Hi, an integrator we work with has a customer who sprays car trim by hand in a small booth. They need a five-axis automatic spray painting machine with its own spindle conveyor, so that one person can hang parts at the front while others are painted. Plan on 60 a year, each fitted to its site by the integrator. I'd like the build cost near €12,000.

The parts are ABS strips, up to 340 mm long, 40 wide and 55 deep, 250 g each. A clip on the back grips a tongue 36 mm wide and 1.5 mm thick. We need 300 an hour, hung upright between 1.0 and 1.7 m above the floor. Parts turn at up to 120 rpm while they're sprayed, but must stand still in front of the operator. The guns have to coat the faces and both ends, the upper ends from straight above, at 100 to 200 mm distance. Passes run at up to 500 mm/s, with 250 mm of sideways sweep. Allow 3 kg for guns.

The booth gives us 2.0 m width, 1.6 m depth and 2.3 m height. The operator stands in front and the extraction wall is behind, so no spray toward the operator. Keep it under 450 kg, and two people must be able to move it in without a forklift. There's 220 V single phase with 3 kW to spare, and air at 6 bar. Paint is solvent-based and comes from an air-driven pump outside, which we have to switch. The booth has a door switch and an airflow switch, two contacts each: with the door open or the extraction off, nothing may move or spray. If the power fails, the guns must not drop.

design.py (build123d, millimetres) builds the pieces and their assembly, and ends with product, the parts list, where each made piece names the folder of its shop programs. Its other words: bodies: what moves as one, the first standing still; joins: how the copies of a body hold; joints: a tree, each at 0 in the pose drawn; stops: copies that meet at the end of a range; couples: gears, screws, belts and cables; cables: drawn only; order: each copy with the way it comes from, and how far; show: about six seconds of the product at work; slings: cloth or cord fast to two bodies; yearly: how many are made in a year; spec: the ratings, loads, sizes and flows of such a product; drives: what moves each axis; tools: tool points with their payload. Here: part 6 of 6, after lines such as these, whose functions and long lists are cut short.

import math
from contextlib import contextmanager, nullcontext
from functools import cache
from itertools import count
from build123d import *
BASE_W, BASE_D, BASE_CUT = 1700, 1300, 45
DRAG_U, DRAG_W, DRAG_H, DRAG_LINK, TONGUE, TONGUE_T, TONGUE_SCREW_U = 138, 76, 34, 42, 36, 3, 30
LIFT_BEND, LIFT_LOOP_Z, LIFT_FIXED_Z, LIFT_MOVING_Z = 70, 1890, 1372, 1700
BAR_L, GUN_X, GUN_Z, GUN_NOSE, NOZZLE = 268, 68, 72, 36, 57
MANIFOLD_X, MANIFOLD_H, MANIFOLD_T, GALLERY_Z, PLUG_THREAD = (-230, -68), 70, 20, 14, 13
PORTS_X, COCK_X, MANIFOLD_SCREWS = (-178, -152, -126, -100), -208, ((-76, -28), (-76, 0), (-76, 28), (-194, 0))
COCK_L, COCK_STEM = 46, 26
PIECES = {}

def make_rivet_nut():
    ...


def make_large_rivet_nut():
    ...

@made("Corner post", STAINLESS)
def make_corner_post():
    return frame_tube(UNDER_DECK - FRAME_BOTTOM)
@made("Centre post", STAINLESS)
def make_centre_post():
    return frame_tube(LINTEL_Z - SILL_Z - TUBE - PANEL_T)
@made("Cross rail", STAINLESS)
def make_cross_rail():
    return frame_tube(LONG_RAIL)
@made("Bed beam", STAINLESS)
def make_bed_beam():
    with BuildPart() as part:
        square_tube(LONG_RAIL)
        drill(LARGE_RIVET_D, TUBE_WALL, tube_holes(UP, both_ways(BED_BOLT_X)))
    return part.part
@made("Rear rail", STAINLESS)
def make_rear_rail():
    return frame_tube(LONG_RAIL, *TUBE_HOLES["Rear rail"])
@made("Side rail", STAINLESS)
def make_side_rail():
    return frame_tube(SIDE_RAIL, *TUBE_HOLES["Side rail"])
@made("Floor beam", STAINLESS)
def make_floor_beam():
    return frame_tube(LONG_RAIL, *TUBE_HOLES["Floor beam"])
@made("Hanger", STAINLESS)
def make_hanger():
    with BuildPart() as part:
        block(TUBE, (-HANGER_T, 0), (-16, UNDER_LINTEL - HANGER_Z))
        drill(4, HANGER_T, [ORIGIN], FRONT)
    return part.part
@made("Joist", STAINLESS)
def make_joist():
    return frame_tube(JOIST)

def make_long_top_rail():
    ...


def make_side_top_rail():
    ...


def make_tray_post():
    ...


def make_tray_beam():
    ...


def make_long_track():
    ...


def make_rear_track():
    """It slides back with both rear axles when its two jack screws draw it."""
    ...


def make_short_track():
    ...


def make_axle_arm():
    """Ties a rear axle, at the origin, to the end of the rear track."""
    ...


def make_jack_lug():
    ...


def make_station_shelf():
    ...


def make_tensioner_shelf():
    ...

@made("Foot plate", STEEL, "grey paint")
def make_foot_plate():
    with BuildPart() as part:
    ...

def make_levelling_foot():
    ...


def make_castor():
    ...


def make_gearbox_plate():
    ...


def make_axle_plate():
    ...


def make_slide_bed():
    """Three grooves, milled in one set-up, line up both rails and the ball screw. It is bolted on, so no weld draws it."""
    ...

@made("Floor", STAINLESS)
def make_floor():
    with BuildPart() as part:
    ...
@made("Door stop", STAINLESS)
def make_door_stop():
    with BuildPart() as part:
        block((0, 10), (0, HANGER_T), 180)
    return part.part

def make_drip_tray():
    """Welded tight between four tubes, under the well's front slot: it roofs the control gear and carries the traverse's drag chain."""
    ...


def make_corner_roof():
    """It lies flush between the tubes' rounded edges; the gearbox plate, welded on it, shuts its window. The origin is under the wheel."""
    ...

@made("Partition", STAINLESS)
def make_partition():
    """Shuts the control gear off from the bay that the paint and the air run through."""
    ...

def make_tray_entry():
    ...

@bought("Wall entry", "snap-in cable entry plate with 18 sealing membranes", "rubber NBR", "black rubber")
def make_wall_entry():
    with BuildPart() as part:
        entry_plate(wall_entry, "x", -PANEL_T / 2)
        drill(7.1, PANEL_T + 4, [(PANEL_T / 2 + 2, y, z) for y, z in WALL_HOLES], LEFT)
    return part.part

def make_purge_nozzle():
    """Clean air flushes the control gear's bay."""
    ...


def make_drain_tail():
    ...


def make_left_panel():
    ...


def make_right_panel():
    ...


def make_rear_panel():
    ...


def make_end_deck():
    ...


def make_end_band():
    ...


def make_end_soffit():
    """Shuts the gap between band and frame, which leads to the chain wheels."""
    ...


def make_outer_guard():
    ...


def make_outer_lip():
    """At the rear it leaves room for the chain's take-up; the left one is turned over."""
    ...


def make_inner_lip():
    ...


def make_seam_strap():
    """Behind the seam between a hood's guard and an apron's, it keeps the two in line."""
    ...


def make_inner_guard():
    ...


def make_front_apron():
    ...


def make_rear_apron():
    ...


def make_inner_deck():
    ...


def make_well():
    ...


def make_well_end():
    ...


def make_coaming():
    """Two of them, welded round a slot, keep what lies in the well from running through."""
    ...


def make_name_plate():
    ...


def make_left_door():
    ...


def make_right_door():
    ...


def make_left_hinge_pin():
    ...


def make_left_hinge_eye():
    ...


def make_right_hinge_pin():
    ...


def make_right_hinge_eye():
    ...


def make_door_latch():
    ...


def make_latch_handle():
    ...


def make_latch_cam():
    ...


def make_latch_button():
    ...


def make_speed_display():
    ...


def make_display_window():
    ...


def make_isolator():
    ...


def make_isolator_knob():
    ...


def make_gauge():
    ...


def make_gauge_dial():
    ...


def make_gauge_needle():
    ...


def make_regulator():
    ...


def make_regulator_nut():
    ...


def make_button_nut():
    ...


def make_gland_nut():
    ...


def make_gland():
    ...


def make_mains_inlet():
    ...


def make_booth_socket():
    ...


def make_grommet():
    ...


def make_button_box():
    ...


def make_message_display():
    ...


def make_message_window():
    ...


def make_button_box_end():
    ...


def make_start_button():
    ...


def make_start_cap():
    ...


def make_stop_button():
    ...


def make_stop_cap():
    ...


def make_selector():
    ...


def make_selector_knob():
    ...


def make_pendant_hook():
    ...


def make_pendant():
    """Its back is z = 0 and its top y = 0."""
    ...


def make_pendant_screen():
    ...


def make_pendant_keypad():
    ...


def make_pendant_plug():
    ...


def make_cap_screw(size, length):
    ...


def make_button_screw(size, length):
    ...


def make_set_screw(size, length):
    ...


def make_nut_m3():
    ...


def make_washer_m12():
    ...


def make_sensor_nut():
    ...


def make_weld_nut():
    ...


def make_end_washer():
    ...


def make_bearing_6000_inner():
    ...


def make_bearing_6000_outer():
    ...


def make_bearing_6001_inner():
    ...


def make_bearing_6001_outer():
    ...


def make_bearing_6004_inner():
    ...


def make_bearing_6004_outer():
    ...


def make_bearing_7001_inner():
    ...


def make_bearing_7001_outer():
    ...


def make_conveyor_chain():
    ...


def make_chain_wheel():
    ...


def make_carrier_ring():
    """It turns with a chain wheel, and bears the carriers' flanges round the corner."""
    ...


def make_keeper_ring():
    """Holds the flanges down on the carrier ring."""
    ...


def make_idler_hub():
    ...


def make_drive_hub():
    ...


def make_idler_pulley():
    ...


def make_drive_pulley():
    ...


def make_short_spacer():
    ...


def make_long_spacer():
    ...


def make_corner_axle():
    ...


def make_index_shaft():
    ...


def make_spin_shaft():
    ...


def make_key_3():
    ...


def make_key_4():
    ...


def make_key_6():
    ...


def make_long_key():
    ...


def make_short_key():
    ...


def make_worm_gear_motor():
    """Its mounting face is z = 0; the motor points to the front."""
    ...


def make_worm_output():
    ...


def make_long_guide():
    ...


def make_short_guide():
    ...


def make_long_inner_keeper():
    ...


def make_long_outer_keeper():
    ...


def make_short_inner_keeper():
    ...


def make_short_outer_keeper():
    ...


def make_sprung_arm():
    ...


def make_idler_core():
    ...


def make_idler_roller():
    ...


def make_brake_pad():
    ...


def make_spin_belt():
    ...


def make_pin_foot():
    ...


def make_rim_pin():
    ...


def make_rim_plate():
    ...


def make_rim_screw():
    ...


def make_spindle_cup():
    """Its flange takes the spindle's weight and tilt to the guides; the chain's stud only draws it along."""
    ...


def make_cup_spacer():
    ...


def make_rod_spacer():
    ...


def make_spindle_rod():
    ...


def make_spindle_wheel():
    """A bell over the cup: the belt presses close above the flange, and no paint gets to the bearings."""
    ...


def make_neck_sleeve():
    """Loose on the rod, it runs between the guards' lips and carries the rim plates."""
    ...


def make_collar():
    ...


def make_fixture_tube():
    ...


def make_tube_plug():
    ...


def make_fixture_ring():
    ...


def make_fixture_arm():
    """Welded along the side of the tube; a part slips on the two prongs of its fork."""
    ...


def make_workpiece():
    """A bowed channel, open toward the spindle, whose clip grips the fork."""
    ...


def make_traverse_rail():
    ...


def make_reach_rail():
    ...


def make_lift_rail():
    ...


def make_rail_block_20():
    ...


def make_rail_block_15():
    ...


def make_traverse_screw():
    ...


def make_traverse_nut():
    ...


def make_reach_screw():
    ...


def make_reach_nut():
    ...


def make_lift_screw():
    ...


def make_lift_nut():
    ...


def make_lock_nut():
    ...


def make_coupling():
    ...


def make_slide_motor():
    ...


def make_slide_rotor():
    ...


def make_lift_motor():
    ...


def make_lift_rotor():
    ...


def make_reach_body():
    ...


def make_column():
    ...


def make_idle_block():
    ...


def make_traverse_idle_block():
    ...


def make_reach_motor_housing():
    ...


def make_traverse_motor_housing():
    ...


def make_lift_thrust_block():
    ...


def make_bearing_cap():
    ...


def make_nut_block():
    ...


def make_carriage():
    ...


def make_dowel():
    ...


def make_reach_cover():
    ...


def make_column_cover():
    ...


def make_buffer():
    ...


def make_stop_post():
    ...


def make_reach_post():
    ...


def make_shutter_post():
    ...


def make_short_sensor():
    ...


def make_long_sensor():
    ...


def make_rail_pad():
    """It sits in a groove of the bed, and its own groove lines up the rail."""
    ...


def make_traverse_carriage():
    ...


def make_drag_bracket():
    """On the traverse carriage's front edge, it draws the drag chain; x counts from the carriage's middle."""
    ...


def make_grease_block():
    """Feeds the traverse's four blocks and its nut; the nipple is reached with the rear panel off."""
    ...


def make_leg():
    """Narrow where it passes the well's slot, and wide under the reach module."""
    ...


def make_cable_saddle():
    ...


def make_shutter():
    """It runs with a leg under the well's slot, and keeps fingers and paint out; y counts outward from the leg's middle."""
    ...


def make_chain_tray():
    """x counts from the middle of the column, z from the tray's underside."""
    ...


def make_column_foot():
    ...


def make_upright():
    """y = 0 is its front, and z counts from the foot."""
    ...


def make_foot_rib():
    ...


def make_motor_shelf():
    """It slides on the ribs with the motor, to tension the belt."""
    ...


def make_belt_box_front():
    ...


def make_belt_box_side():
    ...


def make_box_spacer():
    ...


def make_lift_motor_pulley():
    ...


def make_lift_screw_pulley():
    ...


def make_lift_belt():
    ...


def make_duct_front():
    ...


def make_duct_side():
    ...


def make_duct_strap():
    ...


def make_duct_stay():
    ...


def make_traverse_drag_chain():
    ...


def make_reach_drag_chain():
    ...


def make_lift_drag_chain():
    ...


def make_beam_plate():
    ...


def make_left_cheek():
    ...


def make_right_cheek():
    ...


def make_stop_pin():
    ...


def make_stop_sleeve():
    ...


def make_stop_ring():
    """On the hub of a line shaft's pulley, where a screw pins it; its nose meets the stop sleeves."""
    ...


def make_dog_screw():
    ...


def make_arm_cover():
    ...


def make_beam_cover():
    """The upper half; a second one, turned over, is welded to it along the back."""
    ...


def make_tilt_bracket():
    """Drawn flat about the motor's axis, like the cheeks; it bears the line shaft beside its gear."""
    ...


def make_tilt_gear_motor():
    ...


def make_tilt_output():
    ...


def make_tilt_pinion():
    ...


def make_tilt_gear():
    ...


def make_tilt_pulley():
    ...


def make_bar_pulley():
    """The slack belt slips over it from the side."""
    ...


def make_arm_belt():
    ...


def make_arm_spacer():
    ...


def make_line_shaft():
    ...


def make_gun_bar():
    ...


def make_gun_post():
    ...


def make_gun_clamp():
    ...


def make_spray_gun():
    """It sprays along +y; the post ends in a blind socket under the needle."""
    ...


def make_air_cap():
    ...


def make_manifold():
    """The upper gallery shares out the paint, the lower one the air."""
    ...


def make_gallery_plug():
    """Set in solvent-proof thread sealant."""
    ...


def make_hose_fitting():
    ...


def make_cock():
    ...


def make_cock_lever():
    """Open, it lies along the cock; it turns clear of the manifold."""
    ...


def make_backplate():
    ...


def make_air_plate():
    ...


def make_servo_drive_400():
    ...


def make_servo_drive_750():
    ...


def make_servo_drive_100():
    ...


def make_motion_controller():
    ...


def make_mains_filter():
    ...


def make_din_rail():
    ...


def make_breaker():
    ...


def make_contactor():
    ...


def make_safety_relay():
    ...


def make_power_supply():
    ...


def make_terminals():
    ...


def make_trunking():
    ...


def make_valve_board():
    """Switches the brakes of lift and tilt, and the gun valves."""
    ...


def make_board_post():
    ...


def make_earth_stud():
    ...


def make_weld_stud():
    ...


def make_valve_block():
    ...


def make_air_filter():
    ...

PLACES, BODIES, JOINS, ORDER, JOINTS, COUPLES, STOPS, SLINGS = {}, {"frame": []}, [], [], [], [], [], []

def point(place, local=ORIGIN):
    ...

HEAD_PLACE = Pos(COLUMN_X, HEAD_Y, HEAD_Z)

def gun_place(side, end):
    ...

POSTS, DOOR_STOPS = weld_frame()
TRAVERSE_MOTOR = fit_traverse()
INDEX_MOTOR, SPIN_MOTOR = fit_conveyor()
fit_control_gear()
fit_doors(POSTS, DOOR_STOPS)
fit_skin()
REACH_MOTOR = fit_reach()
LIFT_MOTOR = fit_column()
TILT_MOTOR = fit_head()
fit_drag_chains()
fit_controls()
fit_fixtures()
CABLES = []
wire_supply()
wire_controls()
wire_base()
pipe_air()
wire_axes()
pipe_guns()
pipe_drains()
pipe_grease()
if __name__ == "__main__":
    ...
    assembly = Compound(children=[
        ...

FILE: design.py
        *[place * make_corner_roof() for place in PLACES["Corner roof"]],  # Corner roof
        *[place * make_gearbox_plate() for place in PLACES["Gearbox plate"]],  # Gearbox plate
        *[place * make_axle_plate() for place in PLACES["Axle plate"]],  # Axle plate
        *[place * make_jack_lug() for place in PLACES["Jack lug"]],  # Jack lug
        *[place * make_drip_tray() for place in PLACES["Drip tray"]],  # Drip tray
        *[place * make_drain_tail() for place in PLACES["Drain tail"]],  # Drain tail
        *[place * make_tray_entry() for place in PLACES["Tray entry"]],  # Tray entry
        *[place * make_rivet_nut() for place in PLACES["Rivet nut"]],  # Rivet nut
        *[place * make_long_track() for place in PLACES["Long track"]],  # Long track
        *[place * make_station_shelf() for place in PLACES["Station shelf"]],  # Station shelf
        *[place * make_tensioner_shelf() for place in PLACES["Tensioner shelf"]],  # Tensioner shelf
        *[place * make_short_track() for place in PLACES["Short track"]],  # Short track
        *[place * make_large_rivet_nut() for place in PLACES["Large rivet nut"]],  # Large rivet nut
        *[place * make_tray_post() for place in PLACES["Tray post"]],  # Tray post
        *[place * make_tray_beam() for place in PLACES["Tray beam"]],  # Tray beam
        *[place * make_long_top_rail() for place in PLACES["Long top rail"]],  # Long top rail
        *[place * make_side_top_rail() for place in PLACES["Side top rail"]],  # Side top rail
        *[place * make_levelling_foot() for place in PLACES["Levelling foot"]],  # Levelling foot
        *[place * make_castor() for place in PLACES["Castor"]],  # Castor
        *[place * make_weld_stud() for place in PLACES["Weld stud"]],  # Weld stud
        *[place * make_slide_bed() for place in PLACES["Slide bed"]],  # Slide bed
        *[place * make_cap_screw(8, 30) for place in PLACES["Cap screw M8x30"]],  # Cap screw M8x30
        *[place * make_long_sensor() for place in PLACES["Long sensor"]],  # Long sensor
        *[place * make_sensor_nut() for place in PLACES["Sensor nut"]],  # Sensor nut
        *[place * make_rail_pad() for place in PLACES["Rail pad"]],  # Rail pad
        *[place * make_traverse_rail() for place in PLACES["Traverse rail"]],  # Traverse rail
        *[place * make_cap_screw(5, 45) for place in PLACES["Cap screw M5x45"]],  # Cap screw M5x45
        *[place * make_rail_block_20() for place in PLACES["Rail block 20"]],  # Rail block 20
        *[place * make_traverse_screw() for place in PLACES["Traverse screw"]],  # Traverse screw
        *[place * make_traverse_nut() for place in PLACES["Traverse nut"]],  # Traverse nut
        *[place * make_nut_block() for place in PLACES["Nut block"]],  # Nut block
        *[place * make_cap_screw(5, 20) for place in PLACES["Cap screw M5x20"]],  # Cap screw M5x20
        *[place * make_traverse_motor_housing() for place in PLACES["Traverse motor housing"]],  # Traverse motor housing
        *[place * make_bearing_7001_inner() for place in PLACES["Bearing 7001 inner"]],  # Bearing 7001 inner
        *[place * make_bearing_7001_outer() for place in PLACES["Bearing 7001 outer"]],  # Bearing 7001 outer
        *[place * make_bearing_cap() for place in PLACES["Bearing cap"]],  # Bearing cap
        *[place * make_cap_screw(4, 16) for place in PLACES["Cap screw M4x16"]],  # Cap screw M4x16
        *[place * make_lock_nut() for place in PLACES["Lock nut"]],  # Lock nut
        *[place * make_traverse_idle_block() for place in PLACES["Traverse idle block"]],  # Traverse idle block
        *[place * make_bearing_6000_inner() for place in PLACES["Bearing 6000 inner"]],  # Bearing 6000 inner
        *[place * make_bearing_6000_outer() for place in PLACES["Bearing 6000 outer"]],  # Bearing 6000 outer
        *[place * make_buffer() for place in PLACES["Buffer"]],  # Buffer
        *[place * make_cap_screw(6, 80) for place in PLACES["Cap screw M6x80"]],  # Cap screw M6x80
        *[place * make_coupling() for place in PLACES["Coupling"]],  # Coupling
        *[place * make_slide_motor() for place in PLACES["Slide motor"]],  # Slide motor
        *[place * make_slide_rotor() for place in PLACES["Slide rotor"]],  # Slide rotor
        *[place * make_cap_screw(5, 16) for place in PLACES["Cap screw M5x16"]],  # Cap screw M5x16
        *[place * make_traverse_carriage() for place in PLACES["Traverse carriage"]],  # Traverse carriage
        *[place * make_leg() for place in PLACES["Leg"]],  # Leg
        *[place * make_cap_screw(6, 30) for place in PLACES["Cap screw M6x30"]],  # Cap screw M6x30
        *[place * make_drag_bracket() for place in PLACES["Drag bracket"]],  # Drag bracket
        *[place * make_cap_screw(5, 12) for place in PLACES["Cap screw M5x12"]],  # Cap screw M5x12
        *[place * make_grease_block() for place in PLACES["Grease block"]],  # Grease block
        *[place * make_cap_screw(5, 25) for place in PLACES["Cap screw M5x25"]],  # Cap screw M5x25
        *[place * make_traverse_drag_chain() for place in PLACES["Traverse drag chain"]],  # Traverse drag chain
        *[place * make_button_screw(4, 16) for place in PLACES["Button screw M4x16"]],  # Button screw M4x16
        *[place * make_button_screw(4, 8) for place in PLACES["Button screw M4x8"]],  # Button screw M4x8
        *[place * make_shutter_post() for place in PLACES["Shutter post"]],  # Shutter post
        *[place * make_shutter() for place in PLACES["Shutter"]],  # Shutter
        *[place * make_rear_track() for place in PLACES["Rear track"]],  # Rear track
        *[place * make_axle_arm() for place in PLACES["Axle arm"]],  # Axle arm
        *[place * make_cap_screw(8, 80) for place in PLACES["Cap screw M8x80"]],  # Cap screw M8x80
        *[place * make_long_guide() for place in PLACES["Long guide"]],  # Long guide
        *[place * make_short_guide() for place in PLACES["Short guide"]],  # Short guide
        *[place * make_worm_gear_motor() for place in PLACES["Worm gear motor"]],  # Worm gear motor
        *[place * make_worm_output() for place in PLACES["Worm output"]],  # Worm output
        *[place * make_cap_screw(6, 20) for place in PLACES["Cap screw M6x20"]],  # Cap screw M6x20
        *[place * make_index_shaft() for place in PLACES["Index shaft"]],  # Index shaft
        *[place * make_long_key() for place in PLACES["Long key"]],  # Long key
        *[place * make_end_washer() for place in PLACES["End washer"]],  # End washer
        *[place * make_cap_screw(8, 16) for place in PLACES["Cap screw M8x16"]],  # Cap screw M8x16
        *[place * make_drive_hub() for place in PLACES["Drive hub"]],  # Drive hub
        *[place * make_chain_wheel() for place in PLACES["Chain wheel"]],  # Chain wheel
        *[place * make_carrier_ring() for place in PLACES["Carrier ring"]],  # Carrier ring
        *[place * make_corner_axle() for place in PLACES["Corner axle"]],  # Corner axle
        *[place * make_washer_m12() for place in PLACES["Washer M12"]],  # Washer M12
        *[place * make_cap_screw(12, 35) for place in PLACES["Cap screw M12x35"]],  # Cap screw M12x35
        *[place * make_idler_hub() for place in PLACES["Idler hub"]],  # Idler hub
        *[place * make_bearing_6004_inner() for place in PLACES["Bearing 6004 inner"]],  # Bearing 6004 inner
        *[place * make_bearing_6004_outer() for place in PLACES["Bearing 6004 outer"]],  # Bearing 6004 outer
        *[place * make_short_spacer() for place in PLACES["Short spacer"]],  # Short spacer
        *[place * make_spin_shaft() for place in PLACES["Spin shaft"]],  # Spin shaft
        *[place * make_conveyor_chain() for place in PLACES["Conveyor chain"]],  # Conveyor chain
        *[place * make_rim_pin() for place in PLACES["Rim pin"]],  # Rim pin
        *[place * make_pin_foot() for place in PLACES["Pin foot"]],  # Pin foot
        *[place * make_spindle_cup() for place in PLACES["Spindle cup"]],  # Spindle cup
        *[place * make_spindle_rod() for place in PLACES["Spindle rod"]],  # Spindle rod
        *[place * make_bearing_6001_inner() for place in PLACES["Bearing 6001 inner"]],  # Bearing 6001 inner
        *[place * make_bearing_6001_outer() for place in PLACES["Bearing 6001 outer"]],  # Bearing 6001 outer
        *[place * make_rod_spacer() for place in PLACES["Rod spacer"]],  # Rod spacer
        *[place * make_cup_spacer() for place in PLACES["Cup spacer"]],  # Cup spacer
        *[place * make_long_inner_keeper() for place in PLACES["Long inner keeper"]],  # Long inner keeper
        *[place * make_long_outer_keeper() for place in PLACES["Long outer keeper"]],  # Long outer keeper
        *[place * make_cap_screw(4, 50) for place in PLACES["Cap screw M4x50"]],  # Cap screw M4x50
        *[place * make_short_inner_keeper() for place in PLACES["Short inner keeper"]],  # Short inner keeper
        *[place * make_short_outer_keeper() for place in PLACES["Short outer keeper"]],  # Short outer keeper
        *[place * make_keeper_ring() for place in PLACES["Keeper ring"]],  # Keeper ring
        *[place * make_long_spacer() for place in PLACES["Long spacer"]],  # Long spacer
        *[place * make_idler_pulley() for place in PLACES["Idler pulley"]],  # Idler pulley
        *[place * make_short_key() for place in PLACES["Short key"]],  # Short key
        *[place * make_drive_pulley() for place in PLACES["Drive pulley"]],  # Drive pulley
        *[place * make_sprung_arm() for place in PLACES["Sprung arm"]],  # Sprung arm
        *[place * make_idler_core() for place in PLACES["Idler core"]],  # Idler core
        *[place * make_idler_roller() for place in PLACES["Idler roller"]],  # Idler roller
        *[place * make_button_screw(6, 16) for place in PLACES["Button screw M6x16"]],  # Button screw M6x16
        *[place * make_cap_screw(8, 55) for place in PLACES["Cap screw M8x55"]],  # Cap screw M8x55
        *[place * make_arm_spacer() for place in PLACES["Arm spacer"]],  # Arm spacer
        *[place * make_spindle_wheel() for place in PLACES["Spindle wheel"]],  # Spindle wheel

        *[place * make_set_screw(5, 6) for place in PLACES["Set screw M5x6"]],  # Set screw M5x6
        *[place * make_neck_sleeve() for place in PLACES["Neck sleeve"]],  # Neck sleeve
        *[place * make_brake_pad() for place in PLACES["Brake pad"]],  # Brake pad
        *[place * make_spin_belt() for place in PLACES["Spin belt"]],  # Spin belt
        *[place * make_backplate() for place in PLACES["Backplate"]],  # Backplate
        *[place * make_servo_drive_400() for place in PLACES["Servo drive 400"]],  # Servo drive 400
        *[place * make_button_screw(4, 12) for place in PLACES["Button screw M4x12"]],  # Button screw M4x12
        *[place * make_servo_drive_750() for place in PLACES["Servo drive 750"]],  # Servo drive 750
        *[place * make_servo_drive_100() for place in PLACES["Servo drive 100"]],  # Servo drive 100
        *[place * make_motion_controller() for place in PLACES["Motion controller"]],  # Motion controller
        *[place * make_mains_filter() for place in PLACES["Mains filter"]],  # Mains filter
        *[place * make_trunking() for place in PLACES["Trunking"]],  # Trunking
        *[place * make_din_rail() for place in PLACES["DIN rail"]],  # DIN rail
        *[place * make_breaker() for place in PLACES["Breaker"]],  # Breaker
        *[place * make_contactor() for place in PLACES["Contactor"]],  # Contactor
        *[place * make_safety_relay() for place in PLACES["Safety relay"]],  # Safety relay
        *[place * make_power_supply() for place in PLACES["Power supply"]],  # Power supply
        *[place * make_terminals() for place in PLACES["Terminals"]],  # Terminals
        *[place * make_earth_stud() for place in PLACES["Earth stud"]],  # Earth stud
        *[place * make_board_post() for place in PLACES["Board post"]],  # Board post
        *[place * make_nut_m3() for place in PLACES["Nut M3"]],  # Nut M3
        *[place * make_valve_board() for place in PLACES["Valve board"]],  # Valve board
        *[place * make_button_screw(3, 6) for place in PLACES["Button screw M3x6"]],  # Button screw M3x6
        *[place * make_air_plate() for place in PLACES["Air plate"]],  # Air plate
        *[place * make_valve_block() for place in PLACES["Valve block"]],  # Valve block
        *[place * make_cap_screw(4, 35) for place in PLACES["Cap screw M4x35"]],  # Cap screw M4x35
        *[place * make_air_filter() for place in PLACES["Air filter"]],  # Air filter
        *[place * make_gland() for place in PLACES["Gland"]],  # Gland
        *[place * make_gland_nut() for place in PLACES["Gland nut"]],  # Gland nut
        *[place * make_purge_nozzle() for place in PLACES["Purge nozzle"]],  # Purge nozzle
        *[place * make_left_door() for place in PLACES["Left door"]],  # Left door
        *[place * make_left_hinge_pin() for place in PLACES["Left hinge pin"]],  # Left hinge pin
        *[place * make_left_hinge_eye() for place in PLACES["Left hinge eye"]],  # Left hinge eye
        *[place * make_door_latch() for place in PLACES["Door latch"]],  # Door latch
        *[place * make_latch_button() for place in PLACES["Latch button"]],  # Latch button
        *[place * make_latch_handle() for place in PLACES["Latch handle"]],  # Latch handle
        *[place * make_speed_display() for place in PLACES["Speed display"]],  # Speed display
        *[place * make_display_window() for place in PLACES["Display window"]],  # Display window
        *[place * make_isolator() for place in PLACES["Isolator"]],  # Isolator
        *[place * make_isolator_knob() for place in PLACES["Isolator knob"]],  # Isolator knob
        *[place * make_button_nut() for place in PLACES["Button nut"]],  # Button nut
        *[place * make_latch_cam() for place in PLACES["Latch cam"]],  # Latch cam
        *[place * make_button_screw(6, 8) for place in PLACES["Button screw M6x8"]],  # Button screw M6x8
        *[place * make_right_door() for place in PLACES["Right door"]],  # Right door
        *[place * make_right_hinge_pin() for place in PLACES["Right hinge pin"]],  # Right hinge pin
        *[place * make_right_hinge_eye() for place in PLACES["Right hinge eye"]],  # Right hinge eye
        *[place * make_gauge() for place in PLACES["Gauge"]],  # Gauge
        *[place * make_gauge_dial() for place in PLACES["Gauge dial"]],  # Gauge dial
        *[place * make_gauge_needle() for place in PLACES["Gauge needle"]],  # Gauge needle
        *[place * make_regulator() for place in PLACES["Regulator"]],  # Regulator
        *[place * make_regulator_nut() for place in PLACES["Regulator nut"]],  # Regulator nut
        *[place * make_left_panel() for place in PLACES["Left panel"]],  # Left panel
        *[place * make_mains_inlet() for place in PLACES["Mains inlet"]],  # Mains inlet
        *[place * make_booth_socket() for place in PLACES["Booth socket"]],  # Booth socket
        *[place * make_rear_panel() for place in PLACES["Rear panel"]],  # Rear panel
        *[place * make_right_panel() for place in PLACES["Right panel"]],  # Right panel
        *[place * make_inner_deck() for place in PLACES["Inner deck"]],  # Inner deck
        *[place * make_well() for place in PLACES["Well"]],  # Well
        *[place * make_well_end() for place in PLACES["Well end"]],  # Well end
        *[place * make_coaming() for place in PLACES["Coaming"]],  # Coaming
        *[place * make_inner_guard() for place in PLACES["Inner guard"]],  # Inner guard
        *[place * make_inner_lip() for place in PLACES["Inner lip"]],  # Inner lip
        *[place * make_end_deck() for place in PLACES["End deck"]],  # End deck
        *[place * make_end_band() for place in PLACES["End band"]],  # End band
        *[place * make_end_soffit() for place in PLACES["End soffit"]],  # End soffit
        *[place * make_outer_guard() for place in PLACES["Outer guard"]],  # Outer guard
        *[place * make_seam_strap() for place in PLACES["Seam strap"]],  # Seam strap
        *[place * make_outer_lip() for place in PLACES["Outer lip"]],  # Outer lip
        *[place * make_name_plate() for place in PLACES["Name plate"]],  # Name plate
        *[place * make_front_apron() for place in PLACES["Front apron"]],  # Front apron
        *[place * make_grommet() for place in PLACES["Grommet"]],  # Grommet
        *[place * make_rear_apron() for place in PLACES["Rear apron"]],  # Rear apron
        *[place * make_rim_plate() for place in PLACES["Rim plate"]],  # Rim plate
        *[place * make_rim_screw() for place in PLACES["Rim screw"]],  # Rim screw
        *[place * make_collar() for place in PLACES["Collar"]],  # Collar
        *[place * make_reach_body() for place in PLACES["Reach body"]],  # Reach body
        *[place * make_reach_rail() for place in PLACES["Reach rail"]],  # Reach rail
        *[place * make_cap_screw(4, 20) for place in PLACES["Cap screw M4x20"]],  # Cap screw M4x20
        *[place * make_rail_block_15() for place in PLACES["Rail block 15"]],  # Rail block 15
        *[place * make_short_sensor() for place in PLACES["Short sensor"]],  # Short sensor
        *[place * make_reach_screw() for place in PLACES["Reach screw"]],  # Reach screw
        *[place * make_reach_nut() for place in PLACES["Reach nut"]],  # Reach nut
        *[place * make_reach_motor_housing() for place in PLACES["Reach motor housing"]],  # Reach motor housing
        *[place * make_idle_block() for place in PLACES["Idle block"]],  # Idle block
        *[place * make_reach_post() for place in PLACES["Reach post"]],  # Reach post
        *[place * make_carriage() for place in PLACES["Carriage"]],  # Carriage
        *[place * make_dowel() for place in PLACES["Dowel"]],  # Dowel
        *[place * make_cap_screw(4, 10) for place in PLACES["Cap screw M4x10"]],  # Cap screw M4x10
        *[place * make_cable_saddle() for place in PLACES["Cable saddle"]],  # Cable saddle
        *[place * make_chain_tray() for place in PLACES["Chain tray"]],  # Chain tray
        *[place * make_reach_cover() for place in PLACES["Reach cover"]],  # Reach cover
        *[place * make_button_screw(4, 10) for place in PLACES["Button screw M4x10"]],  # Button screw M4x10
        *[place * make_column_foot() for place in PLACES["Column foot"]],  # Column foot
        *[place * make_upright() for place in PLACES["Upright"]],  # Upright
        *[place * make_cap_screw(8, 25) for place in PLACES["Cap screw M8x25"]],  # Cap screw M8x25
        *[place * make_foot_rib() for place in PLACES["Foot rib"]],  # Foot rib
        *[place * make_cap_screw(5, 30) for place in PLACES["Cap screw M5x30"]],  # Cap screw M5x30
        *[place * make_motor_shelf() for place in PLACES["Motor shelf"]],  # Motor shelf
        *[place * make_column() for place in PLACES["Column"]],  # Column
        *[place * make_lift_rail() for place in PLACES["Lift rail"]],  # Lift rail
        *[place * make_lift_screw() for place in PLACES["Lift screw"]],  # Lift screw
        *[place * make_lift_nut() for place in PLACES["Lift nut"]],  # Lift nut
        *[place * make_lift_thrust_block() for place in PLACES["Lift thrust block"]],  # Lift thrust block
        *[place * make_stop_post() for place in PLACES["Stop post"]],  # Stop post
        *[place * make_key_3() for place in PLACES["Key 3"]],  # Key 3
        *[place * make_lift_screw_pulley() for place in PLACES["Lift screw pulley"]],  # Lift screw pulley
        *[place * make_column_cover() for place in PLACES["Column cover"]],  # Column cover
        *[place * make_duct_front() for place in PLACES["Duct front"]],  # Duct front
        *[place * make_duct_side() for place in PLACES["Duct side"]],  # Duct side
        *[place * make_duct_strap() for place in PLACES["Duct strap"]],  # Duct strap
        *[place * make_duct_stay() for place in PLACES["Duct stay"]],  # Duct stay
        *[place * make_lift_motor() for place in PLACES["Lift motor"]],  # Lift motor
        *[place * make_lift_rotor() for place in PLACES["Lift rotor"]],  # Lift rotor
        *[place * make_key_6() for place in PLACES["Key 6"]],  # Key 6
        *[place * make_lift_motor_pulley() for place in PLACES["Lift motor pulley"]],  # Lift motor pulley
        *[place * make_cap_screw(6, 16) for place in PLACES["Cap screw M6x16"]],  # Cap screw M6x16
        *[place * make_lift_belt() for place in PLACES["Lift belt"]],  # Lift belt
        *[place * make_belt_box_front() for place in PLACES["Belt box front"]],  # Belt box front
        *[place * make_belt_box_side() for place in PLACES["Belt box side"]],  # Belt box side
        *[place * make_box_spacer() for place in PLACES["Box spacer"]],  # Box spacer
        *[place * make_beam_plate() for place in PLACES["Beam plate"]],  # Beam plate
        *[place * make_line_shaft() for place in PLACES["Line shaft"]],  # Line shaft
        *[place * make_tilt_bracket() for place in PLACES["Tilt bracket"]],  # Tilt bracket
        *[place * make_tilt_gear_motor() for place in PLACES["Tilt gear motor"]],  # Tilt gear motor
        *[place * make_tilt_output() for place in PLACES["Tilt output"]],  # Tilt output
        *[place * make_cap_screw(4, 12) for place in PLACES["Cap screw M4x12"]],  # Cap screw M4x12
        *[place * make_tilt_pinion() for place in PLACES["Tilt pinion"]],  # Tilt pinion
        *[place * make_key_4() for place in PLACES["Key 4"]],  # Key 4
        *[place * make_tilt_gear() for place in PLACES["Tilt gear"]],  # Tilt gear
        *[place * make_right_cheek() for place in PLACES["Right cheek"]],  # Right cheek
        *[place * make_stop_pin() for place in PLACES["Stop pin"]],  # Stop pin
        *[place * make_stop_sleeve() for place in PLACES["Stop sleeve"]],  # Stop sleeve
        *[place * make_gun_bar() for place in PLACES["Gun bar"]],  # Gun bar
        *[place * make_tilt_pulley() for place in PLACES["Tilt pulley"]],  # Tilt pulley
        *[place * make_stop_ring() for place in PLACES["Stop ring"]],  # Stop ring
        *[place * make_dog_screw() for place in PLACES["Dog screw"]],  # Dog screw
        *[place * make_bar_pulley() for place in PLACES["Bar pulley"]],  # Bar pulley
        *[place * make_arm_belt() for place in PLACES["Arm belt"]],  # Arm belt
        *[place * make_left_cheek() for place in PLACES["Left cheek"]],  # Left cheek
        *[place * make_arm_cover() for place in PLACES["Arm cover"]],  # Arm cover
        *[place * make_manifold() for place in PLACES["Manifold"]],  # Manifold
        *[place * make_gallery_plug() for place in PLACES["Gallery plug"]],  # Gallery plug
        *[place * make_cock() for place in PLACES["Cock"]],  # Cock
        *[place * make_cock_lever() for place in PLACES["Cock lever"]],  # Cock lever
        *[place * make_hose_fitting() for place in PLACES["Hose fitting"]],  # Hose fitting
        *[place * make_beam_cover() for place in PLACES["Beam cover"]],  # Beam cover
        *[place * make_gun_clamp() for place in PLACES["Gun clamp"]],  # Gun clamp
        *[place * make_gun_post() for place in PLACES["Gun post"]],  # Gun post
        *[place * make_spray_gun() for place in PLACES["Spray gun"]],  # Spray gun
        *[place * make_air_cap() for place in PLACES["Air cap"]],  # Air cap
        *[place * make_set_screw(6, 10) for place in PLACES["Set screw M6x10"]],  # Set screw M6x10
        *[place * make_reach_drag_chain() for place in PLACES["Reach drag chain"]],  # Reach drag chain
        *[place * make_button_screw(4, 6) for place in PLACES["Button screw M4x6"]],  # Button screw M4x6
        *[place * make_lift_drag_chain() for place in PLACES["Lift drag chain"]],  # Lift drag chain
        *[place * make_button_box() for place in PLACES["Button box"]],  # Button box
        *[place * make_button_box_end() for place in PLACES["Button box end"]],  # Button box end
        *[place * make_start_button() for place in PLACES["Start button"]],  # Start button
        *[place * make_start_cap() for place in PLACES["Start cap"]],  # Start cap
        *[place * make_stop_button() for place in PLACES["Stop button"]],  # Stop button
        *[place * make_stop_cap() for place in PLACES["Stop cap"]],  # Stop cap
        *[place * make_selector() for place in PLACES["Selector"]],  # Selector
        *[place * make_selector_knob() for place in PLACES["Selector knob"]],  # Selector knob
        *[place * make_message_display() for place in PLACES["Message display"]],  # Message display
        *[place * make_message_window() for place in PLACES["Message window"]],  # Message window
        *[place * make_pendant_hook() for place in PLACES["Pendant hook"]],  # Pendant hook
        *[place * make_pendant() for place in PLACES["Pendant"]],  # Pendant
        *[place * make_pendant_screen() for place in PLACES["Pendant screen"]],  # Pendant screen
        *[place * make_pendant_keypad() for place in PLACES["Pendant keypad"]],  # Pendant keypad
        *[place * make_pendant_plug() for place in PLACES["Pendant plug"]],  # Pendant plug
        *[place * make_fixture_tube() for place in PLACES["Fixture tube"]],  # Fixture tube
        *[place * make_fixture_ring() for place in PLACES["Fixture ring"]],  # Fixture ring
        *[place * make_weld_nut() for place in PLACES["Weld nut"]],  # Weld nut
        *[place * make_tube_plug() for place in PLACES["Tube plug"]],  # Tube plug
        *[place * make_fixture_arm() for place in PLACES["Fixture arm"]],  # Fixture arm
        *[place * make_workpiece() for place in PLACES["Workpiece"]],  # Workpiece
    ])

product = {
    "name": "Five-axis spray painting robot with spindle conveyor",
    "yearly": 60,
    "pieces": PIECES,
    "bodies": BODIES,
    "joins": JOINS,
    "joints": JOINTS,
    "stops": STOPS,
    "couples": COUPLES,
    "slings": SLINGS,
    "cables": CABLES,
    "order": ORDER,
    "drives": [  # ball screws of 20 lead, 90% efficient; 50:1 worm gears, 65%; the tilt's 50:1 drive is limited to what its belts bear
        {"joint": "traverse", "by": TRAVERSE_MOTOR, "rated": 355, "peak": 1050, "speed": 800},
        {"joint": "reach", "by": REACH_MOTOR, "rated": 355, "peak": 1050, "speed": 600},
        {"joint": "lift", "by": LIFT_MOTOR, "rated": 670, "peak": 1950, "speed": 800, "brake": True},
        {"joint": "tilt", "by": TILT_MOTOR, "rated": 11, "peak": 16, "speed": 180, "brake": True},
        {"joint": "spin", "by": SPIN_MOTOR, "rated": 41, "peak": 70, "speed": 260},
        {"joint": "index", "by": INDEX_MOTOR, "rated": 41, "peak": 70, "speed": 180},
    ],
    "tools": [{"on": "Air cap-1", "at": point(gun_place(-1, -1), (0, NOZZLE, 0)), "payload_kg": 3}],
    "show": [
        {"move": {"index": 90, "reach": -80, "lift": -120}, "seconds": 1},
        {"move": {"traverse": 10, "lift": -480, "tilt": 30, "spin": 90}, "seconds": 1.2, "steady": True},
        {"move": {"traverse": -90, "lift": -150, "tilt": -20, "spin": 180}, "seconds": 1.2, "steady": True},
        {"move": {"traverse": 110, "reach": 190, "lift": 60, "tilt": -75, "spin": 270}, "seconds": 1.4, "steady": True},
        {"move": {"traverse": 0, "reach": 0, "lift": 0, "tilt": 0, "spin": 360}, "seconds": 1.2},
    ],
    "spec": {
        "size": [BASE_W, None, LIFT_LOOP_Z + LIFT_BEND + DRAG_H / 2],
        "grams": 336000,
        "volts": 220,
        "watts": 3000,
        "flows": [{"of": medium, "bar": bar, "in": point(HEAD_PLACE, (COCK_X, 4 - MANIFOLD_T - COCK_L, z)), "out": point(HEAD_PLACE, (x, -MANIFOLD_T - 12, z)), "bore": 4,
                   "open": {f"{medium} cock": 0}, "shut": {f"{medium} cock": 90}}
                  for medium, bar, z in (("paint", 3, GALLERY_Z), ("air", 6, -GALLERY_Z)) for x in PORTS_X],
    },
}
